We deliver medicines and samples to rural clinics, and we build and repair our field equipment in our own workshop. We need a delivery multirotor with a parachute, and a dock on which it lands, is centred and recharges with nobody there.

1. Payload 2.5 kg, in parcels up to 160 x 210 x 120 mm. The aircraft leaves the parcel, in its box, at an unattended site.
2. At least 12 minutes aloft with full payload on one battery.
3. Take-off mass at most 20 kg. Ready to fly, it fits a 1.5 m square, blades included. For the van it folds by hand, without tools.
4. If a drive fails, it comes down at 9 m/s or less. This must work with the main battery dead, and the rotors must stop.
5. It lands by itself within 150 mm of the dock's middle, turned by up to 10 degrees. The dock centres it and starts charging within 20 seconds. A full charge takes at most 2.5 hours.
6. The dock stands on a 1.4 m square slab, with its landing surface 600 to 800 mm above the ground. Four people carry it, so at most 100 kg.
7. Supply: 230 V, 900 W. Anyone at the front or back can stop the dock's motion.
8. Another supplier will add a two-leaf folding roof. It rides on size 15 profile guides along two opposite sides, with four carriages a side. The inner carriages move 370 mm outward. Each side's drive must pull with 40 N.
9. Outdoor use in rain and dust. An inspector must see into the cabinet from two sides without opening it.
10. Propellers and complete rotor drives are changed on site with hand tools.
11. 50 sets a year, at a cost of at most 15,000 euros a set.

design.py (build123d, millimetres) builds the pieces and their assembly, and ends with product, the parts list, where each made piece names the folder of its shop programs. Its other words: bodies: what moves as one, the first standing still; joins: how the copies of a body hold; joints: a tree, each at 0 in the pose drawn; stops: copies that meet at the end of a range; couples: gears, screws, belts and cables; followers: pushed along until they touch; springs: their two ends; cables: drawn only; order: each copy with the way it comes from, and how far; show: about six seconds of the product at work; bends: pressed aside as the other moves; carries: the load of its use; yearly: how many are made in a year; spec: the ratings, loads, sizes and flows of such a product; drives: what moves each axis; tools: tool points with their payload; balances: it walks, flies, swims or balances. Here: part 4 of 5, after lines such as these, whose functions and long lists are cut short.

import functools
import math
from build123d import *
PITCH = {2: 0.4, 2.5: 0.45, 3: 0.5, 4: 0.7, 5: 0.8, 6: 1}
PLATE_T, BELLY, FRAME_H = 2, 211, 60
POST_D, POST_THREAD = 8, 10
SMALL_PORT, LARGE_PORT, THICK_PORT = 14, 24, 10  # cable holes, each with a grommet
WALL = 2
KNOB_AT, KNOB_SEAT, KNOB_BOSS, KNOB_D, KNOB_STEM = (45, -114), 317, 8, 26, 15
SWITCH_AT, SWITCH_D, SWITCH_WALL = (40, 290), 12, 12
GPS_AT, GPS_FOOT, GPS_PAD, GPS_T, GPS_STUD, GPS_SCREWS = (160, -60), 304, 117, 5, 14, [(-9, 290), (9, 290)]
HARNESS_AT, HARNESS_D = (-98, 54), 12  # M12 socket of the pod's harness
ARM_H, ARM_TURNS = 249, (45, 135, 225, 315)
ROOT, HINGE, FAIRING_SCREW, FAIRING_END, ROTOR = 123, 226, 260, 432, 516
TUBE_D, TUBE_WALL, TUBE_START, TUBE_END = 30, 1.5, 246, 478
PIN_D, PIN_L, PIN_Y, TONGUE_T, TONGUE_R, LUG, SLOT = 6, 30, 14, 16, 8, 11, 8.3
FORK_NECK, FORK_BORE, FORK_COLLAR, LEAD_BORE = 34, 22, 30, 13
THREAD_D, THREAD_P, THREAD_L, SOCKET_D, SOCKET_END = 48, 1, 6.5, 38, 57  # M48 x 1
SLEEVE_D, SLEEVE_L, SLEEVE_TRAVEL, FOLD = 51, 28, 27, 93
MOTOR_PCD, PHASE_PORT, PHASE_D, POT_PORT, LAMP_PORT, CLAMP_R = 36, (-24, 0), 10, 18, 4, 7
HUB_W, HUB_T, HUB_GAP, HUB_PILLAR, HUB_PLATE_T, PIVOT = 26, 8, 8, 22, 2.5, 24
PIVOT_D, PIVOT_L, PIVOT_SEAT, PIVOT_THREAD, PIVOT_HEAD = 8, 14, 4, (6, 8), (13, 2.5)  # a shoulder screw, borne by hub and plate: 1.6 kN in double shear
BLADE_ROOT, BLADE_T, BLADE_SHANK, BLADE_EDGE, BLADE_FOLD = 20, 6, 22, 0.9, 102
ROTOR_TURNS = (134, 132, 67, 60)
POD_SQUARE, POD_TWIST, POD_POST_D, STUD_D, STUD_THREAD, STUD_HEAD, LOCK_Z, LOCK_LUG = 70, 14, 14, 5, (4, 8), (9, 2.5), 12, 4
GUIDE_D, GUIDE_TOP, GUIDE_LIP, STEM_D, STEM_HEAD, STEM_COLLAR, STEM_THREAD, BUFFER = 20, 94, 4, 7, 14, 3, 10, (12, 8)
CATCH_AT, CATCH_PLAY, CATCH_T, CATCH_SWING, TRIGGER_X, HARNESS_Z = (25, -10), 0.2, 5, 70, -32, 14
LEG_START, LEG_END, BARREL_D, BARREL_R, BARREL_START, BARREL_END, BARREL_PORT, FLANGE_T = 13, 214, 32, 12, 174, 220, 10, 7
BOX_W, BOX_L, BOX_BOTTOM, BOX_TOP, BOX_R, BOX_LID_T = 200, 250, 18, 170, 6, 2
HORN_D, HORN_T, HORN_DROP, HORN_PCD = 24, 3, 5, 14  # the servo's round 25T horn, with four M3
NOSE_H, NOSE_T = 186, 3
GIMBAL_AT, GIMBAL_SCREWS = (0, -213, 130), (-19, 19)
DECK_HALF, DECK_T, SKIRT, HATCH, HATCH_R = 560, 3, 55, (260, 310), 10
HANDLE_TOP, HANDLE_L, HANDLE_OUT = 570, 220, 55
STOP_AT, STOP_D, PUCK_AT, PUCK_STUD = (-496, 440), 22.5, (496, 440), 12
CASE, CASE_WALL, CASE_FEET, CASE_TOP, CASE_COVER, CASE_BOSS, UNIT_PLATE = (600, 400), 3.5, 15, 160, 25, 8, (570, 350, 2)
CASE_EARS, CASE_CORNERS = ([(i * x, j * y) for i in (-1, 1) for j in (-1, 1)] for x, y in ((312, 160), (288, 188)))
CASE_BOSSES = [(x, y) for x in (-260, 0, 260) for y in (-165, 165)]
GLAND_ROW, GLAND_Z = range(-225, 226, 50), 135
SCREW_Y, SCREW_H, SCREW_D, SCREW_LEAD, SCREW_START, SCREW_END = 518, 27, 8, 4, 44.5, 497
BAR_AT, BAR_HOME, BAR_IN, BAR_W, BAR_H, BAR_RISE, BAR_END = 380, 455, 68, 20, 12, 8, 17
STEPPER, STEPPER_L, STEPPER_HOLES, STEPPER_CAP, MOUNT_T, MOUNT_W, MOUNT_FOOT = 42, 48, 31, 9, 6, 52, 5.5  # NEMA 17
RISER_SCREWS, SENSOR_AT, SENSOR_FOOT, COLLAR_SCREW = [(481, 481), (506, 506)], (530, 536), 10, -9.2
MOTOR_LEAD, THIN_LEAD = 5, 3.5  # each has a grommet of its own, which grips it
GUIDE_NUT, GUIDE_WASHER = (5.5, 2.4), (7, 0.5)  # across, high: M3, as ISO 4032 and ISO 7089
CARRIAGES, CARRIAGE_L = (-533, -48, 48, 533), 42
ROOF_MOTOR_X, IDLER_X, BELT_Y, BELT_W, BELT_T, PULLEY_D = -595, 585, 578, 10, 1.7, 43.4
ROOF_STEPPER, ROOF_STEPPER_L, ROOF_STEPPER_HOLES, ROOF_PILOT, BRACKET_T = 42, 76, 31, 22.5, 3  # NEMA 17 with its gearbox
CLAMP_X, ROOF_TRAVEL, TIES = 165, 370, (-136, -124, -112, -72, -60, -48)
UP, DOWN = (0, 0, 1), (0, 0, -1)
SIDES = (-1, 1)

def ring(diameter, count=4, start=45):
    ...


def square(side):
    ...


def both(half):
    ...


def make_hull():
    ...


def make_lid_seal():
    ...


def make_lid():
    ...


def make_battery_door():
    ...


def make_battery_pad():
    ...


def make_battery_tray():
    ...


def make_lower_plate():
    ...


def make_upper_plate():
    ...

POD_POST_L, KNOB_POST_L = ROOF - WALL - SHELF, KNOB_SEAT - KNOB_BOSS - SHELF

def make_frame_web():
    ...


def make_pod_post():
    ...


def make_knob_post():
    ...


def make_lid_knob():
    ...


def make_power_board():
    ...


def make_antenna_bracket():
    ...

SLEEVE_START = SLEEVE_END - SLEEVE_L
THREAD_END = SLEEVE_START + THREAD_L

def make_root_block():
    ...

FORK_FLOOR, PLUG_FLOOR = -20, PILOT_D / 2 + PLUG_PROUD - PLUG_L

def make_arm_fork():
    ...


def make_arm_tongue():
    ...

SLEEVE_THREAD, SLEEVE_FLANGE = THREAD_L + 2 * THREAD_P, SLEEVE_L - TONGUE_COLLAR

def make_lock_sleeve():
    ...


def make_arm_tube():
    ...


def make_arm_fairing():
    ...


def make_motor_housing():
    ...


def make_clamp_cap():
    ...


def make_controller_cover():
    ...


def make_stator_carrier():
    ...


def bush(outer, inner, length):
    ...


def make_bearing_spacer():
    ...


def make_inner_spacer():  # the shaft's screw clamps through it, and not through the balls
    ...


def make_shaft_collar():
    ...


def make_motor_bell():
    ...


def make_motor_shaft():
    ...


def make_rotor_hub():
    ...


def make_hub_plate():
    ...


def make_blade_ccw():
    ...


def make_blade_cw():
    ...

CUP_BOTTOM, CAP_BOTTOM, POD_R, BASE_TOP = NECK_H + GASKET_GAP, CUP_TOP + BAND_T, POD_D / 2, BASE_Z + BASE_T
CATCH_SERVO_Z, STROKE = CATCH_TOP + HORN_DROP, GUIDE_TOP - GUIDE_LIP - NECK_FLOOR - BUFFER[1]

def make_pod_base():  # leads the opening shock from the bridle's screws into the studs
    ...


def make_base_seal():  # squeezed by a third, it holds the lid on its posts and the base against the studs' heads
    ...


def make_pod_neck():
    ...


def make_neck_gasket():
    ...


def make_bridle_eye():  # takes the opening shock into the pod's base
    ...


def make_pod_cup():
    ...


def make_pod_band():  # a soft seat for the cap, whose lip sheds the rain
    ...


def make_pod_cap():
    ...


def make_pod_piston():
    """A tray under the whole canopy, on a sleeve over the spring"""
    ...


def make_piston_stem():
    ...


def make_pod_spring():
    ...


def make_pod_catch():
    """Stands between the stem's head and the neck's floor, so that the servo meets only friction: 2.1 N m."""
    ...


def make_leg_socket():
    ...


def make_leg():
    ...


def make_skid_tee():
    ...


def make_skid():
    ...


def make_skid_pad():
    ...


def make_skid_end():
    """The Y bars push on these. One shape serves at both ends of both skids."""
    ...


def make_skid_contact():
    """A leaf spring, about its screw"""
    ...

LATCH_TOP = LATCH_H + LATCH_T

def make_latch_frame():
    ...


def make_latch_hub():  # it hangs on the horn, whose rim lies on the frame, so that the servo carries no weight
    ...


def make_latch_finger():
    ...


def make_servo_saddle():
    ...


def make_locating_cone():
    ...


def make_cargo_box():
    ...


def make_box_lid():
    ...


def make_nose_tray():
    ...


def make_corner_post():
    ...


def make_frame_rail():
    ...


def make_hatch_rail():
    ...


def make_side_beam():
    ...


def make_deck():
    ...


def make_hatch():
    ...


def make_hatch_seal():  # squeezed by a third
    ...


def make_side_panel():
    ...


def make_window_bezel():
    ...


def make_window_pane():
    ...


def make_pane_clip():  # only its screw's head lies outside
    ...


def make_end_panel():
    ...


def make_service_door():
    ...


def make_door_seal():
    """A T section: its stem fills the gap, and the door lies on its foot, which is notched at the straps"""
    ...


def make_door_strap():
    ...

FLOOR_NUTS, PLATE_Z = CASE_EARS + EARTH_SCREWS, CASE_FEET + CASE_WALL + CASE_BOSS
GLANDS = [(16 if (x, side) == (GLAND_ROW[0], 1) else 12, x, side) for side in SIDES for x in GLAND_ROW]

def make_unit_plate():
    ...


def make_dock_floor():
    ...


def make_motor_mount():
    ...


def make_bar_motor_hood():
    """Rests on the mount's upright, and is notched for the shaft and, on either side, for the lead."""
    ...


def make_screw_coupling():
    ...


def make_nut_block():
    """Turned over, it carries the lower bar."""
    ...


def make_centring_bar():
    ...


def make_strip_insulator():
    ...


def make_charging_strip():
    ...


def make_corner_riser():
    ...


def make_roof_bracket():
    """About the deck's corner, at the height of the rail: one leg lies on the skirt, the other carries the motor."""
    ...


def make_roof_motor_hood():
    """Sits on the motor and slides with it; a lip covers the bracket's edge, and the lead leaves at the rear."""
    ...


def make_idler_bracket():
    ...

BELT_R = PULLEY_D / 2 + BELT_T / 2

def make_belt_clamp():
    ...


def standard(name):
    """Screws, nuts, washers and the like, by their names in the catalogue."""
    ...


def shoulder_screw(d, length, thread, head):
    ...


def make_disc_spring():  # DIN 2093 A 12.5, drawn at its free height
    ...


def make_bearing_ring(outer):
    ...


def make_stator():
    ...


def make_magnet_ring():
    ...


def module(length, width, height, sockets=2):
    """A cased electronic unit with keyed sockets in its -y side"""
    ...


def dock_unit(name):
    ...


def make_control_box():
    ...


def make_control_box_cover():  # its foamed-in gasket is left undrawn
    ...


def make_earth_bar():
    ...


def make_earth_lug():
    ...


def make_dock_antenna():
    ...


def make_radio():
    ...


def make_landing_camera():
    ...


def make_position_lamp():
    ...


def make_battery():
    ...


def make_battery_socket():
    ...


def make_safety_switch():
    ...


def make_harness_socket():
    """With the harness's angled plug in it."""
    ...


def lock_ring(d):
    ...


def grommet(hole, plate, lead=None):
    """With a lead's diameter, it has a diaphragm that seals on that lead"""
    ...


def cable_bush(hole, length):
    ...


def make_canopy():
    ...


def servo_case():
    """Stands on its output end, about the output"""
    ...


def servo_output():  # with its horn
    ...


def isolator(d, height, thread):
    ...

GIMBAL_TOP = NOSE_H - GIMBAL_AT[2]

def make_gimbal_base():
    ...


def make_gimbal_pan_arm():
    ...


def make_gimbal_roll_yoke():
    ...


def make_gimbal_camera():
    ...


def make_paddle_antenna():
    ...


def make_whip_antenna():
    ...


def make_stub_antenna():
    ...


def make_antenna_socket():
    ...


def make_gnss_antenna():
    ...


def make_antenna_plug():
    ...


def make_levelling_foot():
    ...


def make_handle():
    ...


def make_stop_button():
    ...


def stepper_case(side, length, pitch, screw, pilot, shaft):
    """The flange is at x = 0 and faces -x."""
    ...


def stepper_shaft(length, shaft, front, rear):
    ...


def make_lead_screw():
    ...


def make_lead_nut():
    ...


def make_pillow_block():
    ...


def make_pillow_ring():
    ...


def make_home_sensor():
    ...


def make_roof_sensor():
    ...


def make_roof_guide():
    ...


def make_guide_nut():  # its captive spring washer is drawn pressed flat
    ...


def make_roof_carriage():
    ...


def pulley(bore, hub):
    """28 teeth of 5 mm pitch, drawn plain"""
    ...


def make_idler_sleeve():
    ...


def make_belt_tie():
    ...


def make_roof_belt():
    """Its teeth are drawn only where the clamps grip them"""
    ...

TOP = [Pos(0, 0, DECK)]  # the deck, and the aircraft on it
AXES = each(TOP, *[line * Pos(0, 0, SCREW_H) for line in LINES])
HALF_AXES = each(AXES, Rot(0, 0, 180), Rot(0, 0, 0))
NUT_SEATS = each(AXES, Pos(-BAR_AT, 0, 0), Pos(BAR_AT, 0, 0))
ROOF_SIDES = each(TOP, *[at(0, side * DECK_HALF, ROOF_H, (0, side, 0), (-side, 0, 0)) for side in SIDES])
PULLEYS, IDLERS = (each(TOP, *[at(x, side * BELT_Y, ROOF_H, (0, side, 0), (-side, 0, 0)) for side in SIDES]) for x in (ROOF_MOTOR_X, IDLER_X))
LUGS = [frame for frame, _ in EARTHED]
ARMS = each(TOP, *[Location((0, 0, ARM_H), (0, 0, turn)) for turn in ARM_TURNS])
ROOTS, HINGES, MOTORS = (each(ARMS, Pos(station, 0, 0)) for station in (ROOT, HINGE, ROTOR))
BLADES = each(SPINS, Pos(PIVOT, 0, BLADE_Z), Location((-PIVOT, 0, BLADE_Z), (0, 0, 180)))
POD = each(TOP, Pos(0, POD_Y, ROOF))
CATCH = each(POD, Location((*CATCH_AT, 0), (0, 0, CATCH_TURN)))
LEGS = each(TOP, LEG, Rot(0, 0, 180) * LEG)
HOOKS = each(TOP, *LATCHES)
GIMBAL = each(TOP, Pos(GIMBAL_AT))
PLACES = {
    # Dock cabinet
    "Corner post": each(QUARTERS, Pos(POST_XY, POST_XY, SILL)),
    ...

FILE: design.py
STANDARD = {
    "ISO7380 M3x6": ["Board screw"],
    "ISO7380 M3x8": ["Roof motor screw", "Stub screw", "Door screw", "Cover screw", "Upper damper screw", "Lower damper screw", "Gimbal screw", "Catch screw"],
    "ISO7380 M3x10": ["Bracket screw", "Pod lock screw"],
    "ISO7380 M3x25": ["Hub screw"],
    "ISO7380 M4x6": ["Strap screw"],
    "ISO7380 M4x8": ["Unit screw", "Plate screw", "Roof bracket screw", "Lower root screw", "Upper plate screw", "Post screw", "Upper isolator screw", "Lower isolator screw"],
    "ISO7380 M4x10": ["Control box screw", "Riser screw", "Motor screw", "Cone screw"],
    "ISO7380 M4x12": ["Control cover screw", "Mount screw", "Idler bracket screw"],
    "ISO7380 M4x16": ["Earth screw", "Leg socket screw"],
    "ISO7380 M4x30": ["Pod screw"],
    "ISO7380 M4x40": ["Bar bolt", "Leg bolt"],
    "ISO7380 M5x8": ["Shaft screw"],
    "ISO7380 M5x45": ["Idler bolt"],
    "ISO4762 M3x10": ["Bar motor screw"],
    "ISO4762 M3x12": ["Clamp screw", "Guide screw"],
    "ISO4762 M3x14": ["Latch servo screw"],
    "ISO4762 M4x12": ["Stem screw"],
    "ISO4762 M5x16": ["Root bolt"],
    "ISO4762 M6x12": ["Handle bolt"],
    "ISO10642 M3x8": ["Hatch screw"],
    "ISO10642 M3x10": ["Fairing screw"],
    "ISO10642 M3x16": ["Finger screw"],
    "ISO4026 M3x3": ["Collar screw"],
    "ISO4026 M4x4": ["Coupling screw"],
    "ISO4026 M4x6": ["Pulley screw"],
    "ISO4026 M4x5": ["Clamp key"],
    "TAPPING 2.9x9.5": ["Socket screw", "Catch servo screw", "Contact screw", "Hood screw"],
    "TAPPING 2.9x13": ["Nut screw", "Sensor screw"],
    "TAPPING 2.9x19": ["Belt clamp screw"],
    "TAPPING 4.2x9.5": ["Floor screw", "Panel screw", "Clip screw", "Deck screw"],
    "TAPPING 4.2x16": ["Pillow screw"],
    "ISO10511 M4": ["Earth nut", "Bar nut", "Leg nut"],
    "ISO10511 M5": ["Idler nut"],
    "ISO4035 M6": ["Blade nut"],
    "CLINCH M4": ["Deck nut", "Floor nut", "Plate nut"],
    "STUD M4x12": ["Earth stud"],
    "FOOT 6x4": ["Friction plug"],
    "ISO4035 M6x0.75": ["Antenna nut"],
    "ISO4035 M16x1.5": ["Gland nut"],
    "ISO7089 M5": ["Shaft washer"],
    "ISO2338 3x5": ["Skid pin"],
    "ISO2338 3x8": ["Root dowel"],
    "ISO2338 6x30": ["Hinge pin"],
    "INSERT M3x6": ["Hull insert", "Neck insert"],
    "STANDOFF M3x8": ["Board standoff"],
    "MAGNET 12x3": ["Cap magnet"],
    "GLAND M12": ["Box gland"],
    "GLAND M16": ["Mains gland", "Large box gland"],
}
CATALOGUE = {piece: name for name, pieces in STANDARD.items() for piece in pieces}


def copies(name, shape=None):
    shape = shape or standard(CATALOGUE[name])
    return [place * shape for place in PLACES[name]]


if __name__ == "__main__":
    assembly = Compound(children=[
        *copies("Corner post", make_corner_post()),  # Corner post
        *copies("Frame rail", make_frame_rail()),  # Frame rail
        *copies("Hatch rail", make_hatch_rail()),  # Hatch rail
        *copies("Side beam", make_side_beam()),  # Side beam
        *copies("Levelling foot", make_levelling_foot()),  # Levelling foot
        *copies("Dock floor", make_dock_floor()),  # Dock floor
        *copies("Floor nut"),  # Floor nut
        *copies("Floor screw"),  # Floor screw
        *copies("Control box", make_control_box()),  # Control box
        *copies("Control box screw"),  # Control box screw
        *copies("Box gland"),  # Box gland
        *copies("Large box gland"),  # Large box gland
        *copies("Unit plate", make_unit_plate()),  # Unit plate
        *copies("Plate nut"),  # Plate nut
        *copies("Plate screw"),  # Plate screw
        *copies("Dock supply", dock_unit("Dock supply")),  # Dock supply
        *copies("Charger", dock_unit("Charger")),  # Charger
        *copies("Dock controller", dock_unit("Dock controller")),  # Dock controller
        *copies("Breaker", dock_unit("Breaker")),  # Breaker
        *copies("Contactor", dock_unit("Contactor")),  # Contactor
        *copies("Roof driver", dock_unit("Roof driver")),  # Roof driver
        *copies("Dock radio", dock_unit("Dock radio")),  # Dock radio
        *copies("Unit screw"),  # Unit screw
        *copies("Control box cover", make_control_box_cover()),  # Control box cover
        *copies("Control cover screw"),  # Control cover screw
        *copies("Earth bar", make_earth_bar()),  # Earth bar
        *copies("Earth screw"),  # Earth screw
        *copies("Earth stud"),  # Earth stud
        *copies("Earth lug", make_earth_lug()),  # Earth lug
        *copies("Earth nut"),  # Earth nut
        *copies("Mains gland"),  # Mains gland
        *copies("Gland nut"),  # Gland nut
        *copies("End panel", make_end_panel()),  # End panel
        *copies("Service door", make_service_door()),  # Service door
        *copies("Door seal", make_door_seal()),  # Door seal
        *copies("Door strap", make_door_strap()),  # Door strap
        *copies("Strap screw"),  # Strap screw
        *copies("Stop button", make_stop_button()),  # Stop button
        *copies("Button ring", lock_ring(22)),  # Button ring
        *copies("Dock antenna", make_dock_antenna()),  # Dock antenna
        *copies("Dock antenna ring", lock_ring(PUCK_STUD)),  # Dock antenna ring
        *copies("Side panel", make_side_panel()),  # Side panel
        *copies("Window bezel", make_window_bezel()),  # Window bezel
        *copies("Window pane", make_window_pane()),  # Window pane
        *copies("Pane clip", make_pane_clip()),  # Pane clip
        *copies("Clip screw"),  # Clip screw
        *copies("Panel screw"),  # Panel screw
        *copies("Handle", make_handle()),  # Handle
        *copies("Handle bolt"),  # Handle bolt
        *copies("Deck", make_deck()),  # Deck
        *copies("Deck nut"),  # Deck nut
        *copies("Deck screw"),  # Deck screw
        *copies("Deck grommet", grommet(THICK_PORT, DECK_T, MOTOR_LEAD)),  # Deck grommet
        *copies("Narrow deck grommet", grommet(THICK_PORT, DECK_T, THIN_LEAD)),  # Narrow deck grommet
        *copies("Hatch", make_hatch()),  # Hatch
        *copies("Hatch seal", make_hatch_seal()),  # Hatch seal
        *copies("Hatch screw"),  # Hatch screw
        *copies("Motor mount", make_motor_mount()),  # Motor mount
        *copies("Mount screw"),  # Mount screw
        *copies("Bar motor hood", make_bar_motor_hood()),  # Bar motor hood
        *copies("Hood screw"),  # Hood screw
        *copies("Bar motor", stepper_case(STEPPER, STEPPER_L, STEPPER_HOLES, 3, 22, 5)),  # Bar motor
        *copies("Bar motor shaft", stepper_shaft(STEPPER_L, 5, 20, 20)),  # Bar motor shaft
        *copies("Bar motor screw"),  # Bar motor screw
        *copies("Screw coupling", make_screw_coupling()),  # Screw coupling
        *copies("Coupling screw"),  # Coupling screw
        *copies("Left-hand screw", make_lead_screw()),  # Left-hand screw
        *copies("Right-hand screw", make_lead_screw()),  # Right-hand screw
        *copies("Left-hand nut", make_lead_nut()),  # Left-hand nut
        *copies("Right-hand nut", make_lead_nut()),  # Right-hand nut
        *copies("Nut screw"),  # Nut screw
        *copies("Nut block", make_nut_block()),  # Nut block
        *copies("Centring bar", make_centring_bar()),  # Centring bar
        *copies("Bar bolt"),  # Bar bolt
        *copies("Bar nut"),  # Bar nut
        *copies("Strip insulator", make_strip_insulator()),  # Strip insulator
        *copies("Charging strip", make_charging_strip()),  # Charging strip
        *copies("Corner riser", make_corner_riser()),  # Corner riser
        *copies("Riser screw"),  # Riser screw
        *copies("Pillow block", make_pillow_block()),  # Pillow block
        *copies("Pillow ring", make_pillow_ring()),  # Pillow ring
        *copies("Collar screw"),  # Collar screw
        *copies("Pillow screw"),  # Pillow screw
        *copies("Home sensor", make_home_sensor()),  # Home sensor
        *copies("Roof sensor", make_roof_sensor()),  # Roof sensor
        *copies("Sensor screw"),  # Sensor screw
        *copies("Roof guide", make_roof_guide()),  # Roof guide
        *copies("Guide screw"),  # Guide screw
        *copies("Guide nut", make_guide_nut()),  # Guide nut
        *copies("Roof carriage", make_roof_carriage()),  # Roof carriage
        *copies("Roof bracket", make_roof_bracket()),  # Roof bracket
        *copies("Roof bracket screw"),  # Roof bracket screw
        *copies("Roof motor", stepper_case(ROOF_STEPPER, ROOF_STEPPER_L, ROOF_STEPPER_HOLES, 3, 22, 8)),  # Roof motor
        *copies("Roof motor shaft", stepper_shaft(ROOF_STEPPER_L, 8, 27, 0)),  # Roof motor shaft
        *copies("Roof motor screw"),  # Roof motor screw
        *copies("Roof motor hood", make_roof_motor_hood()),  # Roof motor hood
        *copies("Roof pulley", pulley(8, 8)),  # Roof pulley
        *copies("Pulley screw"),  # Pulley screw
        *copies("Idler bracket", make_idler_bracket()),  # Idler bracket
        *copies("Idler bracket screw"),  # Idler bracket screw
        *copies("Idler", pulley(9.1, 0)),  # Idler
        *copies("Idler sleeve", make_idler_sleeve()),  # Idler sleeve
        *copies("Idler bolt"),  # Idler bolt
        *copies("Idler nut"),  # Idler nut
        *copies("Roof belt", make_roof_belt()),  # Roof belt
        *copies("Belt tie", make_belt_tie()),  # Belt tie
        *copies("Belt clamp", make_belt_clamp()),  # Belt clamp
        *copies("Belt clamp screw"),  # Belt clamp screw
        *copies("Lower plate", make_lower_plate()),  # Lower plate
        *copies("Root block", make_root_block()),  # Root block
        *copies("Root dowel"),  # Root dowel
        *copies("Lower root screw"),  # Lower root screw
        *copies("Frame web", make_frame_web()),  # Frame web
        *copies("Upper plate", make_upper_plate()),  # Upper plate
        *copies("Upper plate screw"),  # Upper plate screw
        *copies("Small grommet", grommet(SMALL_PORT, PLATE_T)),  # Small grommet
        *copies("Large grommet", grommet(LARGE_PORT, PLATE_T)),  # Large grommet
        *copies("Pod post", make_pod_post()),  # Pod post
        *copies("Knob post", make_knob_post()),  # Knob post
        *copies("Post screw"),  # Post screw
        *copies("Pod stud", shoulder_screw(STUD_D, BASE_TOP + WALL, STUD_THREAD, STUD_HEAD)),  # Pod stud
        *copies("Hull", make_hull()),  # Hull
        *copies("Hull insert"),  # Hull insert
        *copies("Stub screw"),  # Stub screw
        *copies("Lid seal", make_lid_seal()),  # Lid seal
        *copies("Lid", make_lid()),  # Lid
        *copies("Lid knob", make_lid_knob()),  # Lid knob
        *copies("Battery door", make_battery_door()),  # Battery door
        *copies("Door screw"),  # Door screw
        *copies("Safety switch", make_safety_switch()),  # Safety switch
        *copies("Switch ring", lock_ring(SWITCH_D)),  # Switch ring
        *copies("Antenna bracket", make_antenna_bracket()),  # Antenna bracket
        *copies("Bracket screw"),  # Bracket screw
        *copies("GNSS antenna", make_gnss_antenna()),  # GNSS antenna
        *copies("Antenna nut"),  # Antenna nut
        *copies("Antenna plug", make_antenna_plug()),  # Antenna plug
        *copies("Harness socket", make_harness_socket()),  # Harness socket
        *copies("Socket ring", lock_ring(HARNESS_D)),  # Socket ring
        *copies("Battery tray", make_battery_tray()),  # Battery tray
        *copies("Battery socket", make_battery_socket()),  # Battery socket
        *copies("Socket screw"),  # Socket screw
        *copies("Battery", make_battery()),  # Battery
        *copies("Battery pad", make_battery_pad()),  # Battery pad
        *copies("Board standoff"),  # Board standoff
        *copies("Power board", make_power_board()),  # Power board
        *copies("Board screw"),  # Board screw
        *copies("Flight controller", module(44, 64, 18, 3)),  # Flight controller
        *copies("Companion computer", module(90, 56, 22, 5)),  # Companion computer
        *copies("RTK receiver", module(32, 40, 12)),  # RTK receiver
        *copies("Cellular modem", module(32, 40, 12)),  # Cellular modem
        *copies("Arm fork", make_arm_fork()),  # Arm fork
        *copies("Fork bush", cable_bush(LEAD_BORE, -SLOT - FORK_FLOOR)),  # Fork bush
        *copies("Friction plug"),  # Friction plug
        *copies("Root bolt"),  # Root bolt
        *copies("Hinge pin"),  # Hinge pin
        *copies("Arm tongue", make_arm_tongue()),  # Arm tongue
        *copies("Hinge spring", make_disc_spring()),  # Hinge spring
        *copies("Tongue bush", cable_bush(LEAD_BORE, TUBE_START - HINGE + TONGUE_R)),  # Tongue bush
        *copies("Lock sleeve", make_lock_sleeve()),  # Lock sleeve
        *copies("Arm tube", make_arm_tube()),  # Arm tube
        *copies("Arm fairing", make_arm_fairing()),  # Arm fairing
        *copies("Fairing screw"),  # Fairing screw
        *copies("Motor housing", make_motor_housing()),  # Motor housing
        *copies("Lead bush", cable_bush(POT_PORT, 6)),  # Lead bush
        *copies("Phase bush", cable_bush(PHASE_D, 10)),  # Phase bush
        *copies("Clamp cap", make_clamp_cap()),  # Clamp cap
        *copies("Clamp screw"),  # Clamp screw
        *copies("Clamp key"),  # Clamp key
        *copies("Position lamp", make_position_lamp()),  # Position lamp
        *copies("Speed controller", module(38, 40, 14, 3)),  # Speed controller
        *copies("Controller cover", make_controller_cover()),  # Controller cover
        *copies("Cover screw"),  # Cover screw
        *copies("Stator carrier", make_stator_carrier()),  # Stator carrier
        *copies("Motor screw"),  # Motor screw
        *copies("Stator", make_stator()),  # Stator
        *copies("Bearing outer ring", make_bearing_ring(True)),  # Bearing outer ring
        *copies("Bearing inner ring", make_bearing_ring(False)),  # Bearing inner ring
        *copies("Bearing spacer", make_bearing_spacer()),  # Bearing spacer
        *copies("Inner spacer", make_inner_spacer()),  # Inner spacer
        *copies("Shaft collar", make_shaft_collar()),  # Shaft collar
        *copies("Motor bell", make_motor_bell()),  # Motor bell
        *copies("Magnet ring", make_magnet_ring()),  # Magnet ring
        *copies("Motor shaft", make_motor_shaft()),  # Motor shaft
        *copies("Shaft washer"),  # Shaft washer
        *copies("Shaft screw"),  # Shaft screw
        *copies("Rotor hub", make_rotor_hub()),  # Rotor hub
        *copies("Hub plate", make_hub_plate()),  # Hub plate
        *copies("Hub screw"),  # Hub screw
        *copies("Blade screw", shoulder_screw(PIVOT_D, PIVOT_L, PIVOT_THREAD, PIVOT_HEAD)),  # Blade screw
        *copies("Blade nut"),  # Blade nut
        *copies("Lower blade washer", bush(2 * PIVOT_D, PIVOT_D + 0.2, (HUB_GAP - BLADE_T) / 2)),  # Lower blade washer
        *copies("Upper blade washer", bush(2 * PIVOT_D, PIVOT_D + 0.2, (HUB_GAP - BLADE_T) / 2)),  # Upper blade washer
        *copies("Blade CCW", make_blade_ccw()),  # Blade CCW
        *copies("Blade CW", make_blade_cw()),  # Blade CW
        *copies("Pod neck", make_pod_neck()),  # Pod neck
        *copies("Neck insert"),  # Neck insert
        *copies("Pod lock screw"),  # Pod lock screw
        *copies("Pod base", make_pod_base()),  # Pod base
        *copies("Base seal", make_base_seal()),  # Base seal
        *copies("Neck gasket", make_neck_gasket()),  # Neck gasket
        *copies("Pod cup", make_pod_cup()),  # Pod cup
        *copies("Bridle eye", make_bridle_eye()),  # Bridle eye
        *copies("Pod screw"),  # Pod screw
        *copies("Pod band", make_pod_band()),  # Pod band
        *copies("Pod spring", make_pod_spring()),  # Pod spring
        *copies("Pod piston", make_pod_piston()),  # Pod piston
        *copies("Piston stem", make_piston_stem()),  # Piston stem
        *copies("Stem buffer", bush(BUFFER[0], STEM_D, BUFFER[1])),  # Stem buffer
        *copies("Stem screw"),  # Stem screw
        *copies("Cap magnet"),  # Cap magnet
        *copies("Canopy", make_canopy()),  # Canopy
        *copies("Pod cap", make_pod_cap()),  # Pod cap
        *copies("Catch servo", servo_case()),  # Catch servo
        *copies("Catch servo output", servo_output()),  # Catch servo output
        *copies("Catch servo screw"),  # Catch servo screw
        *copies("Pod catch", make_pod_catch()),  # Pod catch
        *copies("Catch screw"),  # Catch screw
        *copies("Parachute trigger", module(36, 24, 12, 1)),  # Parachute trigger
        *copies("Leg socket", make_leg_socket()),  # Leg socket
        *copies("Leg bush", cable_bush(BARREL_PORT, BARREL_END - LEG_END)),  # Leg bush
        *copies("Leg socket screw"),  # Leg socket screw
        *copies("Leg", make_leg()),  # Leg
        *copies("Leg bolt"),  # Leg bolt
        *copies("Leg nut"),  # Leg nut
        *copies("Skid tee", make_skid_tee()),  # Skid tee
        *copies("Skid", make_skid()),  # Skid
        *copies("Skid pad", make_skid_pad()),  # Skid pad
        *copies("Skid end", make_skid_end()),  # Skid end
        *copies("Skid pin"),  # Skid pin
        *copies("Skid contact", make_skid_contact()),  # Skid contact
        *copies("Contact screw"),  # Contact screw
        *copies("Isolator", isolator(20, BELLY - LATCH_TOP, 4)),  # Isolator
        *copies("Upper isolator screw"),  # Upper isolator screw
        *copies("Lower isolator screw"),  # Lower isolator screw
        *copies("Latch frame", make_latch_frame()),  # Latch frame
        *copies("Locating cone", make_locating_cone()),  # Locating cone
        *copies("Cone screw"),  # Cone screw
        *copies("Latch hub", make_latch_hub()),  # Latch hub
        *copies("Latch finger", make_latch_finger()),  # Latch finger
        *copies("Finger screw"),  # Finger screw
        *copies("Servo saddle", make_servo_saddle()),  # Servo saddle
        *copies("Latch servo", servo_case()),  # Latch servo
        *copies("Latch servo output", servo_output()),  # Latch servo output
        *copies("Latch servo screw"),  # Latch servo screw
        *copies("Cargo box", make_cargo_box()),  # Cargo box
        *copies("Box lid", make_box_lid()),  # Box lid
        *copies("Damper", isolator(12, BELLY - NOSE_H - NOSE_T, 3)),  # Damper
        *copies("Upper damper screw"),  # Upper damper screw
        *copies("Lower damper screw"),  # Lower damper screw
        *copies("Nose tray", make_nose_tray()),  # Nose tray
        *copies("Nose grommet", grommet(THICK_PORT, NOSE_T)),  # Nose grommet
        *copies("Radio", make_radio()),  # Radio
        *copies("Landing camera", make_landing_camera()),  # Landing camera
        *copies("Paddle antenna", make_paddle_antenna()),  # Paddle antenna
        *copies("Whip antenna", make_whip_antenna()),  # Whip antenna
        *copies("Stub antenna", make_stub_antenna()),  # Stub antenna
        *copies("Antenna socket", make_antenna_socket()),  # Antenna socket
        *copies("Gimbal base", make_gimbal_base()),  # Gimbal base
        *copies("Gimbal pan arm", make_gimbal_pan_arm()),  # Gimbal pan arm
        *copies("Gimbal roll yoke", make_gimbal_roll_yoke()),  # Gimbal roll yoke
        *copies("Gimbal camera", make_gimbal_camera()),  # Gimbal camera
        *copies("Gimbal screw"),  # Gimbal screw
    ])


# ---------------------------------------------------------------- the product

def names(*pieces):
    """All copies of these pieces; (piece, k, of) gives the k-th of so many equal shares."""
    found = []
    for piece in pieces:
        name, k, of = (piece, 0, 1) if isinstance(piece, str) else piece
        share = len(PLACES[name]) // of
        found += [f"{name}-{n + 1}" for n in range(k * share, (k + 1) * share)]
    return found


def share(k, of, *pieces):
    return names(*[(piece, k, of) for piece in pieces])


def one(piece, k=0):
    return f"{piece}-{k + 1}"


def place_of(copy):
    piece, _, number = copy.rpartition("-")
    return PLACES[piece][int(number) - 1]


def point(frame, x=0, y=0, z=0):
    return [round(v, 3) for v in (frame * Pos(x, y, z)).position]


def heading(frame, way=UP):
    return [round(v, 6) + 0.0 for v in (frame * Pos(way)).position - frame.position]


def female(d, start, end, pitch=None):
    return {"male": False, "d": d, "pitch": pitch or PITCH[d], "from": list(start), "to": list(end)}


def male(d, start, end, pitch=None):
    return {**female(d, start, end, pitch), "male": True}


WHITE, BLACK, ANODISED, CABINET = "white paint", "black plastic", "#1c1e22 anodised", "#e9ecec paint"
AL, HARD_AL, SHEET_AL, STEEL, STAINLESS = "aluminium 6061-T6", "aluminium 7075-T6", "aluminium 5052-H32", "mild steel S235", "stainless steel 303"
MADE = {
    ("PA12", WHITE): ["Hull", "Lid", "Battery door", "Antenna bracket", "Arm fairing", "Pod neck", "Pod cup", "Pod cap", "Cargo box", "Box lid"],
    ("PA12", "white plastic"): ["Pod piston", "Belt clamp"],
    ("PA12", BLACK): ["Battery tray", "Skid tee", "Skid end", "Servo saddle", "Motor mount", "Bar motor hood", "Roof motor hood", "Nut block", "Corner riser", "Idler bracket", "Pane clip"],
    (HARD_AL, ANODISED): ["Lower plate", "Upper plate", "Root block", "Arm fork", "Arm tongue", "Leg socket", "Rotor hub", "Hub plate", "Pod base"],
    (AL, ANODISED): ["Lock sleeve", "Arm tube", "Motor housing", "Clamp cap", "Controller cover", "Stator carrier", "Motor bell", "Leg", "Skid", "Latch frame", "Latch hub", "Nose tray", "Screw coupling"],
    (AL, "aluminium"): ["Frame web", "Pod post", "Knob post", "Bearing spacer", "Inner spacer", "Shaft collar", "Piston stem"],
    (AL, "#c0282e anodised"): ["Lid knob"],
    (AL, WHITE): ["Centring bar"],
    (STAINLESS, "stainless steel"): ["Motor shaft"],
    ("stainless steel 304", "stainless steel"): ["Latch finger", "Pod spring", "Bridle eye", "Door strap"],
    ("PA6-GF30", "#d9d7d0 plastic"): ["Blade CCW", "Blade CW"],
    ("acetal (POM)", BLACK): ["Locating cone", "Pod catch"],
    ("PC", "white plastic"): ["Strip insulator"],
    ("brass C260", "nickel"): ["Charging strip"],
    ("phosphor bronze", "nickel"): ["Skid contact"],
    ("rubber EPDM", "black rubber"): ["Neck gasket", "Pod band"],
    ("foam", "#26232b plastic"): ["Skid pad", "Battery pad", "Base seal"],
    ("FR4", "green plastic"): ["Power board"],
    (STEEL, CABINET): ["Corner post", "Frame rail", "Hatch rail", "Side beam"],
    (SHEET_AL, CABINET): ["Deck", "Hatch", "Side panel", "End panel", "Service door"],
    (SHEET_AL, "#c9c8bd paint"): ["Window bezel"],
    (SHEET_AL, ANODISED): ["Roof bracket"],
    (SHEET_AL, "aluminium"): ["Dock floor", "Unit plate"],
    ("acrylic", "#20262e plastic"): ["Window pane"],
}
pieces = {name: {"folder": name.lower().replace(" ", "_"), "material": material, "finish": finish} for (material, finish), group in MADE.items() for name in group}
pieces["Arm fork"]["threads"] = [male(THREAD_D, (THREAD_END, 0, 0), (SLEEVE_START - THREAD_P, 0, 0), THREAD_P)]
pieces["Lock sleeve"]["threads"] = [female(THREAD_D, (0, 0, 0), (SLEEVE_THREAD, 0, 0), THREAD_P)]
pieces["Skid contact"]["flexible"] = True
pieces["Lid knob"]["threads"] = [male(4, (0, 0, -2), (0, 0, -KNOB_STEM))]
pieces["Knob post"]["threads"] = [female(4, (0, 0, KNOB_POST_L), (0, 0, KNOB_POST_L - POST_THREAD)), female(4, (0, 0, 0), (0, 0, POST_THREAD))]
pieces.update({piece: {"bought": name} for piece, name in CATALOGUE.items()})


def buy(what, material, finish, **parts):
    """A bought unit: each of its pieces with its grams, or its grams and threads."""
    for key, facts in parts.items():
        grams, threads = facts if isinstance(facts, tuple) else (facts, None)
        name = next(n for n in PLACES if n.replace(" ", "_").replace("-", "_") == key)
        pieces[name] = {"bought": what, "material": material, "finish": finish, "grams": grams, **({"threads": threads} if threads else {})}


def flange_threads(d, pitch):
    return [female(d, (0, y, z), (7, y, z)) for y, z in square(pitch)]


def shoulder_thread(length, thread):
    return [male(thread[0], (0, 0, -length), (0, 0, -length - thread[1]))]


def end_threads(d, height):
    return [female(d, (0, 0, 0), (0, 0, 7)), female(d, (0, 0, height), (0, 0, height - 7))]


SMA = [male(6, (0, 0, 0), (0, 0, 9), 0.75)]
pieces["Bearing outer ring"] = pieces["Bearing inner ring"] = {"bought": "BEARING 698"}
buy("frameless outrunner motor 6015, 24 slots, 28 poles, 180 rpm/V, 44.4 V, 700 W continuous and 1500 W at most", "steel", "copper", Stator=215, Magnet_ring=85)
pieces["Magnet ring"]["finish"] = "steel"
buy("potted motor controller 44.4 V 80 A", "plastic", BLACK, Speed_controller=55)
buy("low-head shoulder screw 8 x 14, M6, class 12.9", "steel", "blackened steel", Blade_screw=(9, shoulder_thread(PIVOT_L, PIVOT_THREAD)))
buy("nylon washer 8.2 x 16 x 1", "PA6", "white plastic", Lower_blade_washer=0.2, Upper_blade_washer=0.2)
buy("disc spring DIN 2093 A 12.5 x 6.2 x 0.7", "spring steel", "blackened steel", Hinge_spring=0.5)
pieces["Hinge spring"]["flexible"] = True
buy("LED position lamp 12 V 1 W", "PC", "white plastic", Position_lamp=3)
buy("lithium battery 12S 44.4 V 16 Ah in a hard case with a handle, a two-pole plug, management board, protection and thermistor", "plastic", "dark grey plastic", Battery=3900)
buy("anti-spark battery socket 60 V 150 A", "plastic", "yellow plastic", Battery_socket=22)
buy("flight controller 5 V 3 W with two inertial units, barometer and compass, on foam", "aluminium", "#d8651c paint", Flight_controller=75)
buy("companion computer 12 V 12 W in a finned case", "aluminium", "dark grey paint", Companion_computer=140)
buy("RTK receiver 5 V 1 W, two antennas", "aluminium", "dark grey paint", RTK_receiver=25)
buy("cellular modem 5 V 2 W", "aluminium", "dark grey paint", Cellular_modem=25)
buy("data and video radio 12 V 6 W", "aluminium", "aluminium", Radio=70)
buy("downward camera with rangefinder 5 V 1 W", "plastic", BLACK, Landing_camera=18)
buy("safety switch 12 mm, 5 V", "plastic", "red plastic", Safety_switch=(6, [male(SWITCH_D, (0, 0, 0), (0, 0, -16), 0.75)]))
buy("lock ring M12 x 0.75", "brass", "nickel", Switch_ring=(2, [female(SWITCH_D, (0, 0, 0), (0, 0, 4), 0.75)]))
buy("M12 panel socket with angled plug, 5 V", "plastic", BLACK, Harness_socket=(16, [male(HARNESS_D, (0, 0, 0), (0, 0, 8), 1)]))
buy("lock ring M12 x 1", "brass", "nickel", Socket_ring=(2, [female(HARNESS_D, (0, 0, 0), (0, 0, 4), 1)]))
buy("lock ring M12 x 1, toothed", "brass", "nickel", Dock_antenna_ring=(2, [female(PUCK_STUD, (0, 0, 0), (0, 0, 4), 1)]))
buy("lock ring M22 x 1.5", "plastic", BLACK, Button_ring=(3, [female(22, (0, 0, 0), (0, 0, 4), 1.5)]))
for what, key in (("14 x 2", "Small_grommet"), ("24 x 2", "Large_grommet"), ("10 x 3 with a diaphragm for a 5 mm lead, IP67", "Deck_grommet"), ("10 x 3 with a diaphragm for a 3.5 mm lead, IP67", "Narrow_deck_grommet"),
                  ("10 x 3, UV-proof", "Nose_grommet")):
    buy(f"rubber grommet {what}", "rubber", "black rubber", **{key: 1})
for what, key in (("18 x 6", "Lead_bush"), ("10 x 10", "Phase_bush"), ("13 x 12", "Fork_bush"), ("13 x 28", "Tongue_bush"), ("10 x 6", "Leg_bush")):
    buy(f"cable bush {what}", "PA6", BLACK, **{key: 0.5})
buy("helical GNSS antenna", "plastic", BLACK, GNSS_antenna=(22, [male(6, (0, 0, 0), (0, 0, -GPS_STUD), 0.75)]))
buy("right-angle SMA plug; the other end of its lead is an MMCX plug of 3.5 mm", "brass", "nickel", Antenna_plug=(4, [female(6, (0, 0, 0), (0, 0, 5), 0.75)]))
buy("paddle antenna 1.4 GHz, SMA", "plastic", BLACK, Paddle_antenna=(22, SMA))
buy("whip antenna 4G, SMA", "plastic", BLACK, Whip_antenna=(14, SMA))
buy("stub antenna 2.4 GHz, SMA", "plastic", BLACK, Stub_antenna=(4, SMA))
buy("sealed SMA antenna socket", "plastic", BLACK, Antenna_socket=(6, [female(6, (0, 0, 0), (0, 0, 8), 0.75)]))
buy("three-axis gimbal camera 12 V 5 W, brushless motors with encoders, IP67", "plastic", BLACK, Gimbal_base=(42, [female(3, (x, 0, GIMBAL_TOP), (x, 0, GIMBAL_TOP - 5)) for x in GIMBAL_SCREWS]), Gimbal_pan_arm=30, Gimbal_roll_yoke=30, Gimbal_camera=43)
SERVO_OUTPUT = (4, [female(3, (x, y, -HORN_DROP), (x, y, HORN_T - HORN_DROP)) for x, y in ring(HORN_PCD, 4, 0)])
buy("low-profile servo 5 V 2.5 N m with round aluminium horn", "plastic", BLACK, Latch_servo=50, Latch_servo_output=SERVO_OUTPUT)
buy("low-profile servo 7.4 V 3.2 N m with round aluminium horn", "plastic", BLACK, Catch_servo=54, Catch_servo_output=SERVO_OUTPUT)

buy("low-head shoulder screw 5 x 6, M4", "stainless steel", "stainless steel", Pod_stud=(3, shoulder_thread(BASE_TOP + WALL, STUD_THREAD)))
buy("polyurethane rubber spring 12 x 7 x 8", "rubber", "red rubber", Stem_buffer=1)
buy("self-adhesive EPDM sponge strip 4 x 3", "foam", "black rubber", Lid_seal=2)
buy("parachute trigger 5 V with its own inertial unit, a contact that stops the motors, and a 7.4 V backup cell with protection and thermistor", "plastic", BLACK, Parachute_trigger=18)
buy("packed parachute 6 m2 with lines", "fabric", "orange fabric", Canopy=330)
buy("rubber isolator 20 x 35, M4", "rubber", "black rubber", Isolator=(14, end_threads(4, BELLY - LATCH_TOP)))
buy("rubber damper 12 x 22, M3", "rubber", "grey rubber", Damper=(4, end_threads(3, BELLY - NOSE_H - NOSE_T)))
buy("closed-loop stepper motor NEMA 17 with driver, two shaft ends, 24 V 0.5 N m", "steel", "black paint", Bar_motor=(330, flange_threads(3, STEPPER_HOLES)), Bar_motor_shaft=60)
buy("geared stepper motor NEMA 17, 5:1, 24 V 1.8 N m", "steel", "black paint", Roof_motor=(540, flange_threads(3, ROOF_STEPPER_HOLES)), Roof_motor_shaft=80)
buy("lead screw Tr8x4 left-hand with flange nut", "stainless steel", "stainless steel", Left_hand_screw=145, Left_hand_nut=14)
buy("lead screw Tr8x4 right-hand with flange nut", "stainless steel", "stainless steel", Right_hand_screw=145, Right_hand_nut=14)
for nut in ("Left-hand nut", "Right-hand nut"):
    pieces[nut].update(material="brass", finish="brass")
buy("pillow block bearing KP08 with locking collar", "zinc", "zinc", Pillow_block=32, Pillow_ring=(8, [female(3, (COLLAR_SCREW, 0, 6.5), (COLLAR_SCREW, 0, SCREW_D / 2))]))
buy("optical home sensor 24 V with background suppression, set to 56 mm", "plastic", "light grey plastic", Home_sensor=12)
buy("flat optical sensor 24 V, range 25 mm", "plastic", BLACK, Roof_sensor=4)
buy("linear guide MGN15 x 1110 with four carriages", "stainless steel", "stainless steel", Roof_guide=1150, Roof_carriage=59)
buy("hexagon nut M3 with captive conical spring washer", "stainless steel", "stainless steel", Guide_nut=(0.5, [female(3, (0, 0, 0), (0, 0, GUIDE_WASHER[1] + GUIDE_NUT[1]))]))
pieces["Roof carriage"]["finish"] = "#2f6660 plastic"
buy("timing pulley 5M, 28 teeth, bore 8", "aluminium", "aluminium", Roof_pulley=(68, [female(4, (0, 10, -BELT_W / 2 - 6), (0, 4, -BELT_W / 2 - 6))]))
buy("idler pulley 5M, 28 teeth, with ball bearing", "aluminium", "aluminium", Idler=58, Idler_sleeve=8)
buy("timing belt HTD 2500-5M x 10", "rubber", "black rubber", Roof_belt=85)
buy("cable tie 4.8 mm", "PA6", BLACK, Belt_tie=0.5)
buy("levelling foot M12 with insert for 30 mm tube", "PA6", BLACK, Levelling_foot=95)
buy("machine handle 220 mm, M6", "aluminium", "aluminium", Handle=(230, [female(6, (0, 0, z), (12, 0, z)) for z in both(HANDLE_L / 2)]))
buy("emergency stop button 22 mm, 24 V", "plastic", "red plastic", Stop_button=(45, [male(22, (0, 0, 0), (0, 0, -12), 1.5)]))
buy("power supply 230 V to 24 V 350 W, fused", "aluminium", "aluminium", Dock_supply=760)
buy("battery charger 230 V to 50.4 V 10 A, fused", "aluminium", "dark grey paint", Charger=2000)
buy("programmable controller 24 V with six pulse outputs, eight inputs and Ethernet", "plastic", "light grey plastic", Dock_controller=450)
buy("residual-current circuit breaker 230 V 10 A 30 mA", "plastic", "light grey plastic", Breaker=200)
buy("contactor 24 V coil, 3 x 18 A", "plastic", "light grey plastic", Contactor=350)
buy("stepper driver 24 V, two channels of 2 A", "aluminium", ANODISED, Roof_driver=300)
buy("base radio for the aircraft's link, with 4G router, 24 V 8 W", "aluminium", "dark grey paint", Dock_radio=220)
buy("puck antenna for 1.4 GHz and 4G, IP67", "plastic", BLACK, Dock_antenna=(40, [male(PUCK_STUD, (0, 0, 0), (0, 0, -14), 1)]))
CASE_THREADS = [female(4, (x, y, top), (x, y, top - 8)) for group, top in ((CASE_BOSSES, PLATE_Z), (CASE_CORNERS, CASE_TOP)) for x, y in group]
CASE_THREADS += [female(d, (x, side * CASE[1] / 2, GLAND_Z), (x, side * (CASE[1] / 2 - CASE_WALL), GLAND_Z), 1.5) for d, x, side in GLANDS]
buy("polycarbonate enclosure 600 x 400 x 170, IP66, on feet, with threaded entries and a gasket in its cover", "PC", "light grey plastic", Control_box=(2400, CASE_THREADS), Control_box_cover=1200)
buy("earth bar with eight screw terminals, tinned", "brass", "nickel", Earth_bar=85)
buy("toothed ring lug M4, tinned", "copper", "nickel", Earth_lug=1)
buy("self-adhesive EPDM sponge strip 3 x 3", "foam", "black rubber", Hatch_seal=2)
buy("self-adhesive EPDM T section 14 x 3.5", "rubber", "black rubber", Door_seal=75)

ROTOR_PIECES = ("Bearing inner ring", "Inner spacer", "Shaft collar", "Motor bell", "Magnet ring", "Motor shaft", "Shaft washer", "Shaft screw", "Rotor hub", "Hub plate", "Hub screw", "Blade screw", "Blade nut", "Lower blade washer", "Upper blade washer")
ARM_PIECES = ("Arm tongue", "Hinge spring", "Tongue bush", "Arm tube", "Arm fairing", "Fairing screw", "Motor housing", "Lead bush", "Phase bush", "Clamp cap", "Clamp screw", "Clamp key", "Position lamp", "Speed controller", "Controller cover", "Cover screw", "Stator carrier", "Motor screw", "Stator",
              "Bearing outer ring", "Bearing spacer")
BLADE_COPIES = ["Blade CW-1", "Blade CW-2", "Blade CCW-1", "Blade CCW-2", "Blade CW-3", "Blade CW-4", "Blade CCW-3", "Blade CCW-4"]
LINE_NAMES, BAR_NAMES, ROOF_NAMES = ("front screw", "back screw", "left screw", "right screw"), ("left bar", "right bar", "front bar", "back bar"), ("front", "back")
HANDS = ("Left-hand", "Right-hand")
BAR_LINES = [(0, 1), (0, 1), (2, 3), (2, 3)]  # the two screws that move each bar


def bar_ends(bar, *piece_names):
    """Copies at the two ends of a bar."""
    return [copy for line in BAR_LINES[bar] for copy in share(2 * line + bar % 2, 8, *piece_names)]


bodies = {"dock": ["Deck-1"], "airframe": []}
for k in range(4):
    bodies[f"arm {k + 1}"] = share(k, 4, *ARM_PIECES)
    bodies[f"sleeve {k + 1}"] = [one("Lock sleeve", k)]
    bodies[f"rotor {k + 1}"] = share(k, 4, *ROTOR_PIECES)
    bodies[LINE_NAMES[k]] = share(k, 4, "Bar motor shaft", "Screw coupling", "Coupling screw", "Left-hand screw", "Right-hand screw", "Pillow ring", "Collar screw")
    bodies[BAR_NAMES[k]] = [one("Centring bar", k), *bar_ends(k, "Nut block", "Nut screw", "Bar bolt", "Bar nut"), *(one(f"{HANDS[k % 2]} nut", line) for line in BAR_LINES[k])]
for k in range(8):
    bodies[f"blade {k + 1}"] = [BLADE_COPIES[k]]
    bodies[f"carriage {k + 1}"] = [one("Roof carriage", k)]
for k in range(2):
    bodies[BAR_NAMES[k + 2]] += share(k, 2, "Strip insulator", "Charging strip")
    bodies[f"latch {k + 1}"] = share(k, 2, "Latch hub", "Latch finger", "Finger screw", "Latch servo output")
    bodies[f"{ROOF_NAMES[k]} pulley"] = share(k, 2, "Roof motor shaft", "Roof pulley", "Pulley screw")
    bodies[f"{ROOF_NAMES[k]} idler"] = [one("Idler", k)]
bodies.update({"pan arm": names("Gimbal pan arm"), "roll yoke": names("Gimbal roll yoke"), "camera": names("Gimbal camera"), "box": names("Cargo box", "Box lid"),
               "catch": names("Pod catch", "Catch screw", "Catch servo output"), "parachute": names("Pod piston", "Piston stem", "Stem buffer", "Stem screw", "Cap magnet", "Canopy", "Pod cap")})
MOVING = {copy for group in bodies.values() for copy in group}
bodies["airframe"] = [copy for copy in names(*list(PLACES)[list(PLACES).index("Lower plate"):]) if copy not in MOVING]


def pairs(first, second, how):
    """Joins the copies of two pieces in turn; the one that has fewer serves several."""
    a, b = (names(x) if isinstance(x, str) else x for x in (first, second))
    count = max(len(a), len(b))
    return [[a[k * len(a) // count], b[k * len(b) // count], how] for k in range(count)]


# The frame is MIG welded. Every screw of the aircraft that goes into metal is set with thread-locker, except the knobs and those of the battery door
welds = [[one("Frame rail", k), one("Corner post", (k + step) % 4), "weld"] for k in range(4) for step in (2, 3)]
welds += [["Frame rail-5", rail, "weld"] for rail in ("Frame rail-2", "Frame rail-4")]
welds += [[bar, one("Corner post", k), "weld"] for bar, posts in (("Frame rail-6", (2, 3)), ("Frame rail-7", (0, 1)), ("Side beam-1", (0, 3)), ("Side beam-2", (1, 2))) for k in posts]
welds += [[rail, beam, "weld"] for rail in names("Hatch rail") for beam in names("Side beam")]
joins = welds + [join for first, second, how in [
    ("Levelling foot", "Corner post", "press"), ("Window bezel", "Side panel", "glue"), ("Deck nut", "Deck", "press"), ("Floor nut", "Dock floor", "press"),
    ("Plate nut", "Unit plate", "press"), ("Earth stud", names("Deck", "Side panel", "End panel", "Service door"), "press"), ("Hatch seal", "Hatch", "glue"), ("Door seal", "End panel", "glue"),
    ("Window pane", "Side panel", "glue"),  # on foam glazing tape, which lets it grow with heat
    ("Strip insulator", names(("Centring bar", 1, 2)), "glue"), ("Charging strip", "Strip insulator", "glue"),
    ("Belt clamp", "Roof belt", "clamp"), ("Belt tie", "Roof belt", "tie"),
    ("Roof motor hood", "Roof motor", "glue"),  # in silicone
    ("Lid seal", "Hull", "glue"), ("Hull insert", "Hull", "press"), ("Neck insert", "Pod neck", "press"),  # knurled, and melted in
    ("Battery pad", "Battery door", "glue"), ("Parachute trigger", "Pod neck", "glue"),
    ("Fork bush", "Arm fork", "glue"), ("Friction plug", "Arm fork", "glue"), ("Tongue bush", "Arm tongue", "glue"), ("Leg bush", "Leg socket", "glue"), ("Battery tray", "Lower plate", "glue"), ("Board standoff", "Upper plate", "press"),
    (names("Flight controller", "Companion computer", "RTK receiver", "Cellular modem"), "Upper plate", "glue"), (names("Radio", "Landing camera"), "Nose tray", "glue"),  # on foam tape
    ("Root dowel", "Root block", "press"), ("Hinge pin", "Arm fork", "press"), ("Arm tube", "Arm tongue", "glue"), ("Arm tube", "Motor housing", "clamp"), ("Arm tube", "Clamp cap", "clamp"),
    ("Position lamp", "Motor housing", "glue"), ("Lead bush", "Motor housing", "glue"), ("Phase bush", "Motor housing", "glue"), ("Speed controller", "Controller cover", "glue"), ("Stator", "Stator carrier", "glue"), ("Bearing outer ring", "Stator carrier", "press"),
    ("Magnet ring", "Motor bell", "glue"), ("Motor shaft", "Motor bell", "press"),
    (["Cap magnet-1"], "Pod piston", "glue"), (["Cap magnet-2"], "Pod cap", "glue"), (["Cap magnet-1"], ["Cap magnet-2"], "magnet"), ("Pod band", "Pod cup", "glue"), ("Base seal", "Pod base", "glue"), ("Stem buffer", "Piston stem", "glue"), ("Canopy", "Pod piston", "rests"),
    ("Skid", "Skid tee", "glue"), ("Skid pad", "Skid", "glue"), ("Skid end", "Skid", "glue"),
    ([one("Skid pin", k) for k in (1, 4)], "Skid tee", "glue"), ([one("Skid pin", k) for k in (0, 2, 3, 5)], "Skid end", "glue"),
    ("Box lid", "Cargo box", "snap"),
] for join in pairs(first, second, how)]

joints, stops, couples, drives = [], [], [], []
X_WAY, Y_WAY = (1, 0, 0), (0, 1, 0)


def joint(name, kind, on, frame, way=UP, span=None, moves=None, **more):
    joints.append({"name": name, "type": kind, "on": on, "moves": moves or name, "at": point(frame), "axis": heading(frame, way), **({"range": list(span)} if span else {}), **more})


def drive(name, by, rated, peak, speed):
    drives.append({"joint": name, "by": by, "rated": rated, "peak": peak, "speed": speed, "brake": False})


def stop(name, value, first, second):
    stops.append({"joint": name, "at": value, "between": [first, second]})


joint("climb", "slide", "dock", TOP[0], span=(0, 500), moves="airframe", loose=True, holds_by="load")
for k in range(4):
    n, following = k + 1, (k + 1) % 4
    # The sleeve's thread is on the fork. Once off it, the sleeve stays captive on the arm, behind the tongue's collar
    joint(f"sleeve {n}", "screw", "airframe", HINGES[k], X_WAY, (0, SLEEVE_TRAVEL / THREAD_P * 360), pitch=THREAD_P, comes_out=True, holds_by=[one("Friction plug", 2 * k), one("Lock sleeve", k)])
    in_line = {f"rotor {i + 1}": ((ARM_TURNS[i] - ROTOR_TURNS[i] + 90) % 180 - 90) * SIDES[i % 2] for i in (k, following)}
    joint(f"fold {n}", "hinge", "airframe", HINGES[k] * Pos(0, PIN_Y, 0), span=(0, FOLD), moves=f"arm {n}", after={f"sleeve {n}": SLEEVE_TRAVEL / THREAD_P * 360, **in_line},
          holds_by=[one("Hinge spring", k), one("Arm fork", k)])
    stop(f"fold {n}", 0, one("Arm tongue", k), one("Arm fork", k))
    stop(f"fold {n}", FOLD, one("Arm tongue", k), one("Arm fork", k))
    joint(f"rotor {n}", "hinge", f"arm {n}", MOTORS[k], UP if k % 2 else DOWN)
    drive(f"rotor {n}", [one("Stator", k), one("Magnet ring", k)], 1.5, 3, 28800)
for k in range(8):
    joint(f"blade {k + 1}", "hinge", f"rotor {k // 2 + 1}", BLADES[k], span=both(BLADE_FOLD), holds_by=[one("Upper blade washer", k), BLADE_COPIES[k]])
    for end in both(BLADE_FOLD):
        stop(f"blade {k + 1}", end, BLADE_COPIES[k], one("Rotor hub", k // 2))
for name, on, moves, way, span, by in (("pan", "airframe", "pan arm", UP, both(25), ("Gimbal base", "Gimbal pan arm")), ("roll", "pan arm", "roll yoke", Y_WAY, both(35), ("Gimbal pan arm", "Gimbal roll yoke")),
                                       ("tilt", "roll yoke", "camera", (-1, 0, 0), (-90, 30), ("Gimbal roll yoke", "Gimbal camera"))):
    joint(name, "hinge", on, GIMBAL[0], way, span, moves)
    drive(name, names(*by), 0.05, 0.1, 200)
for k in range(2):
    joint(f"latch {k + 1}", "hinge", "airframe", HOOKS[k] * Pos(0, 0, LATCH_TOP), DOWN, (0, 90))
    drive(f"latch {k + 1}", share(k, 2, "Latch servo", "Latch servo output"), 2, 2.5, 90)
joint("box drop", "slide", "airframe", TOP[0] * Pos(0, 0, BOX_TOP), DOWN, (0, BOX_BOTTOM), "box", comes_out=True)
stop("box drop", BOX_BOTTOM, "Cargo box-1", "Hatch-1")
joint("catch", "hinge", "airframe", CATCH[0], span=(0, CATCH_SWING))
drive("catch", names("Catch servo", "Catch servo output"), 2.5, 3.2, 360)
joint("eject", "slide", "airframe", POD[0], span=(0, STROKE), moves="parachute", after={"catch": CATCH_SWING}, holds_by=["Pod catch-1", "Piston stem-1"])
stop("eject", 0, "Pod cap-1", "Pod band-1")
stop("eject", STROKE, "Stem buffer-1", "Pod neck-1")

# Each pair of bars closes on two screws, which are left-handed on one side of their motor and right-handed on the other.
# Both screws have a motor, and the two get the same pulses; the second is listed as following
BAR_SPAN = (BAR_AT - BAR_HOME, BAR_AT - BAR_IN)
for k in range(4):
    joint(LINE_NAMES[k], "hinge", "dock", AXES[k], X_WAY)
    joint(BAR_NAMES[k], "slide", "dock", NUT_SEATS[2 * BAR_LINES[k][0] + k % 2], (1 - 2 * (k % 2), 0, 0), BAR_SPAN)
for k in (0, 2):
    stop(BAR_NAMES[k], BAR_SPAN[0], one("Nut block", 2 * k), "Corner riser-3")
    stop(BAR_NAMES[k], BAR_SPAN[1], one("Nut block", 2 * k), one("Screw coupling", 2 * k))
    drive(BAR_NAMES[k], share(k, 4, "Bar motor", "Bar motor shaft"), 150, 250, 40)
    for line in BAR_LINES[k]:
        couples.append({"follows": LINE_NAMES[line], "drive": BAR_NAMES[k], "ratio": 360 / SCREW_LEAD, "between": [one("Left-hand screw", line), one("Left-hand nut", line)], "unit": True})
    couples.append({"follows": BAR_NAMES[k + 1], "drive": LINE_NAMES[k], "ratio": SCREW_LEAD / 360, "between": [one("Right-hand nut", k), one("Right-hand screw", k)], "unit": True})

for k, side in enumerate(SIDES):
    pulley_joint = f"{ROOF_NAMES[k]} pulley"
    joint(pulley_joint, "hinge", "dock", PULLEYS[k], (0, 0, side), (0, round(math.degrees(ROOF_TRAVEL / BELT_R))))
    drive(pulley_joint, share(k, 2, "Roof motor", "Roof motor shaft"), 1.2, 1.8, 240)
    joint(f"{ROOF_NAMES[k]} idler", "hinge", "dock", IDLERS[k], (0, 0, side))
    couples.append({"follows": f"{ROOF_NAMES[k]} idler", "drive": pulley_joint, "between": [one("Idler", k), one("Roof pulley", k)], "belt": one("Roof belt", k)})
    wheels = [(round(abs(x) - PULLEY_D / 2 - 1.5 - CARRIAGES[-1] - CARRIAGE_L / 2, 1), one(wheel, k)) for x, wheel in ((ROOF_MOTOR_X, "Roof pulley"), (IDLER_X, "Idler"))][::-side]
    for n, x in enumerate(CARRIAGES):
        low = (CARRIAGES[n - 1] + CARRIAGE_L - x, one("Roof carriage", 4 * k + n - 1)) if n else (-wheels[0][0], wheels[0][1])
        high = (CARRIAGES[n + 1] - CARRIAGE_L - x, one("Roof carriage", 4 * k + n + 1)) if n < 3 else wheels[1]
        joint(f"carriage {4 * k + n + 1}", "slide", "dock", ROOF_SIDES[k] * Pos(x, 0, 10), X_WAY, (low[0], high[0]))
        for end, other in (low, high):
            stop(f"carriage {4 * k + n + 1}", end, one("Roof carriage", 4 * k + n), other)


def put(copies_, way=UP, travel=60, together=True):
    """Steps for copies that come along a way of their own frame; those from one side share a step."""
    steps = {}
    for copy in names(copies_) if isinstance(copies_, (str, tuple)) else copies_:
        side = heading(place_of(copy), way)
        steps.setdefault(tuple(side) if together else copy, {"put": [], "from": side, "travel": travel})["put"].append(copy)
    return list(steps.values())


def puts(*pieces_, way=UP, travel=60, part=(0, 1)):
    return [step for piece in pieces_ for step in put((piece, *part), way, travel)]


def unit(copies_, way=UP, travel=60):
    """The parts of one bought unit go in together."""
    return [{"put": copies_, "from": heading(place_of(copies_[0]), way), "travel": travel}]


def group(name, steps, way=UP, travel=100):
    return [{"group": name, "steps": steps}, {"put": ["@" + name], "from": list(way), "travel": travel}]


BACK_X, BACK_Y = (-1, 0, 0), (0, -1, 0)


def screw_line(k):
    part = (k, 4)
    steps = puts("Motor mount", part=part) + [{"put": share(k, 4, "Bar motor", "Bar motor shaft"), "path": [heading(AXES[k], (24, 0, 0)), [0, 0, 60]]}]
    steps += [{"put": [screw], "path": [heading(AXES[k], (-14, 0, 0)), heading(AXES[k], (0, 0, 60))]} for screw in share(k, 4, "Bar motor screw")[::-1]] + puts("Screw coupling", "Left-hand screw", "Right-hand screw", way=X_WAY, part=part)
    steps += puts("Coupling screw", part=part)
    for end, hand in enumerate(HANDS):
        seat, outward = (2 * k + end, 8), heading(HALF_AXES[2 * k + end], X_WAY)
        steps += group(f"nut block {seat[0] + 1}", puts("Nut block", part=seat) + put([one(f"{hand} nut", k)], BACK_X) + puts("Nut screw", part=seat), outward, 160)
        steps += unit(share(*seat, "Pillow block", "Pillow ring"), BACK_X) + puts("Collar screw", part=seat)
    return steps


def roof_guide(k):
    """Bolted on from the middle outward, while the deck is off the frame and the nuts can be reached."""
    return unit(share(k, 2, "Roof guide", "Roof carriage")) + puts("Guide screw", "Guide nut", part=(k, 2))


def roof_drive(k):
    part = (k, 2)
    steps = puts("Roof bracket", way=BACK_X, part=part) + puts("Roof bracket screw", part=part)
    steps += unit(share(k, 2, "Roof motor", "Roof motor shaft"), X_WAY) + puts("Roof motor screw", "Roof motor hood", "Roof pulley", "Pulley screw", part=part) + puts("Idler bracket", way=X_WAY, part=part) + puts("Idler bracket screw", part=part)
    steps += unit(share(k, 2, "Idler", "Idler sleeve")) + puts("Idler bolt", "Idler nut", part=part) + [{"put": [one("Roof belt", k)], "in_place": "wound"}, {"put": share(k, 2, "Belt tie"), "in_place": "tied"}]
    return steps + puts("Belt clamp", way=BACK_Y, part=part) + puts("Belt clamp screw", part=part)


def arm(k):
    part, outward = (k, 4), heading(ARMS[k], X_WAY)
    steps = group(f"boom {k + 1}", puts("Arm tongue", "Hinge spring", part=part) + puts("Tongue bush", way=DOWN, part=part) + puts("Arm tube", "Arm fairing", way=X_WAY, travel=240, part=part) + puts("Fairing screw", part=part), outward)
    steps += puts("Hinge pin", part=part) + [{**put([one("Lock sleeve", k)], X_WAY, 280)[0], "lead": THREAD_P, "at": point(HINGES[k])}]
    carrier = puts("Stator carrier", part=part) + unit(share(2 * k + 1, 8, "Bearing outer ring", "Bearing inner ring"), DOWN) + puts("Bearing spacer", "Inner spacer", way=DOWN, part=part)
    carrier += unit(share(2 * k, 8, "Bearing outer ring", "Bearing inner ring"), DOWN) + puts("Stator", part=part)
    bell = puts("Motor bell", part=part) + puts("Magnet ring", way=DOWN, part=part) + puts("Motor shaft", part=part) + puts("Shaft collar", way=DOWN, part=part)
    motor = puts("Motor housing", part=part) + group(f"stator {k + 1}", carrier) + puts("Motor screw", part=part) + puts("Lead bush", "Phase bush", way=DOWN, part=part) + group(f"bell {k + 1}", bell) + puts("Shaft washer", way=DOWN, part=part) + puts("Shaft screw", part=part)
    motor += group(f"controller {k + 1}", puts("Controller cover", "Speed controller", part=part), DOWN) + puts("Cover screw", part=part) + puts("Position lamp", way=X_WAY, part=part)
    return steps + group(f"motor {k + 1}", motor, outward) + puts("Clamp key", "Clamp cap", "Clamp screw", part=part)


def landing_leg(k):
    part = (k, 2)
    steps = puts("Skid tee", part=part) + puts("Skid", way=Y_WAY, travel=300, part=part) + puts("Skid pad", way=X_WAY, travel=180, part=part) + puts("Skid end", way=Y_WAY, part=part) + puts("Skid pin", way=DOWN, part=part) + puts("Skid contact", "Contact screw", "Leg", part=part)
    return group(f"leg {k + 1}", steps + puts("Leg bolt", "Leg nut", part=(2 * k + 1, 4)), heading(LEGS[k], DOWN)) + puts("Leg bolt", "Leg nut", part=(2 * k, 4))


def earthing(k):
    return puts("Earth stud", way=DOWN, part=(k, len(LUGS))) + puts("Earth lug", "Earth nut", part=(k, len(LUGS)))


cabinet = put(["Frame rail-1"], X_WAY) + put(["Corner post-3", "Corner post-4"], travel=700) + put(["Frame rail-2", "Frame rail-4"], X_WAY) + put(["Frame rail-5"], X_WAY) + put(["Corner post-1", "Corner post-2"], travel=700)
cabinet += put(["Frame rail-3"], X_WAY) + puts("Side beam", way=X_WAY) + put(["Frame rail-6", "Frame rail-7"], X_WAY) + puts("Hatch rail", way=X_WAY)
cabinet += puts("Levelling foot", way=DOWN) + [{"group": "floor", "steps": puts("Dock floor", "Floor nut")}, {"put": ["@floor"], "path": [[0, 0, 6], [1150, 0, 0]]}] + puts("Floor screw", "Earth bar", "Earth screw", "Mains gland", "Gland nut")
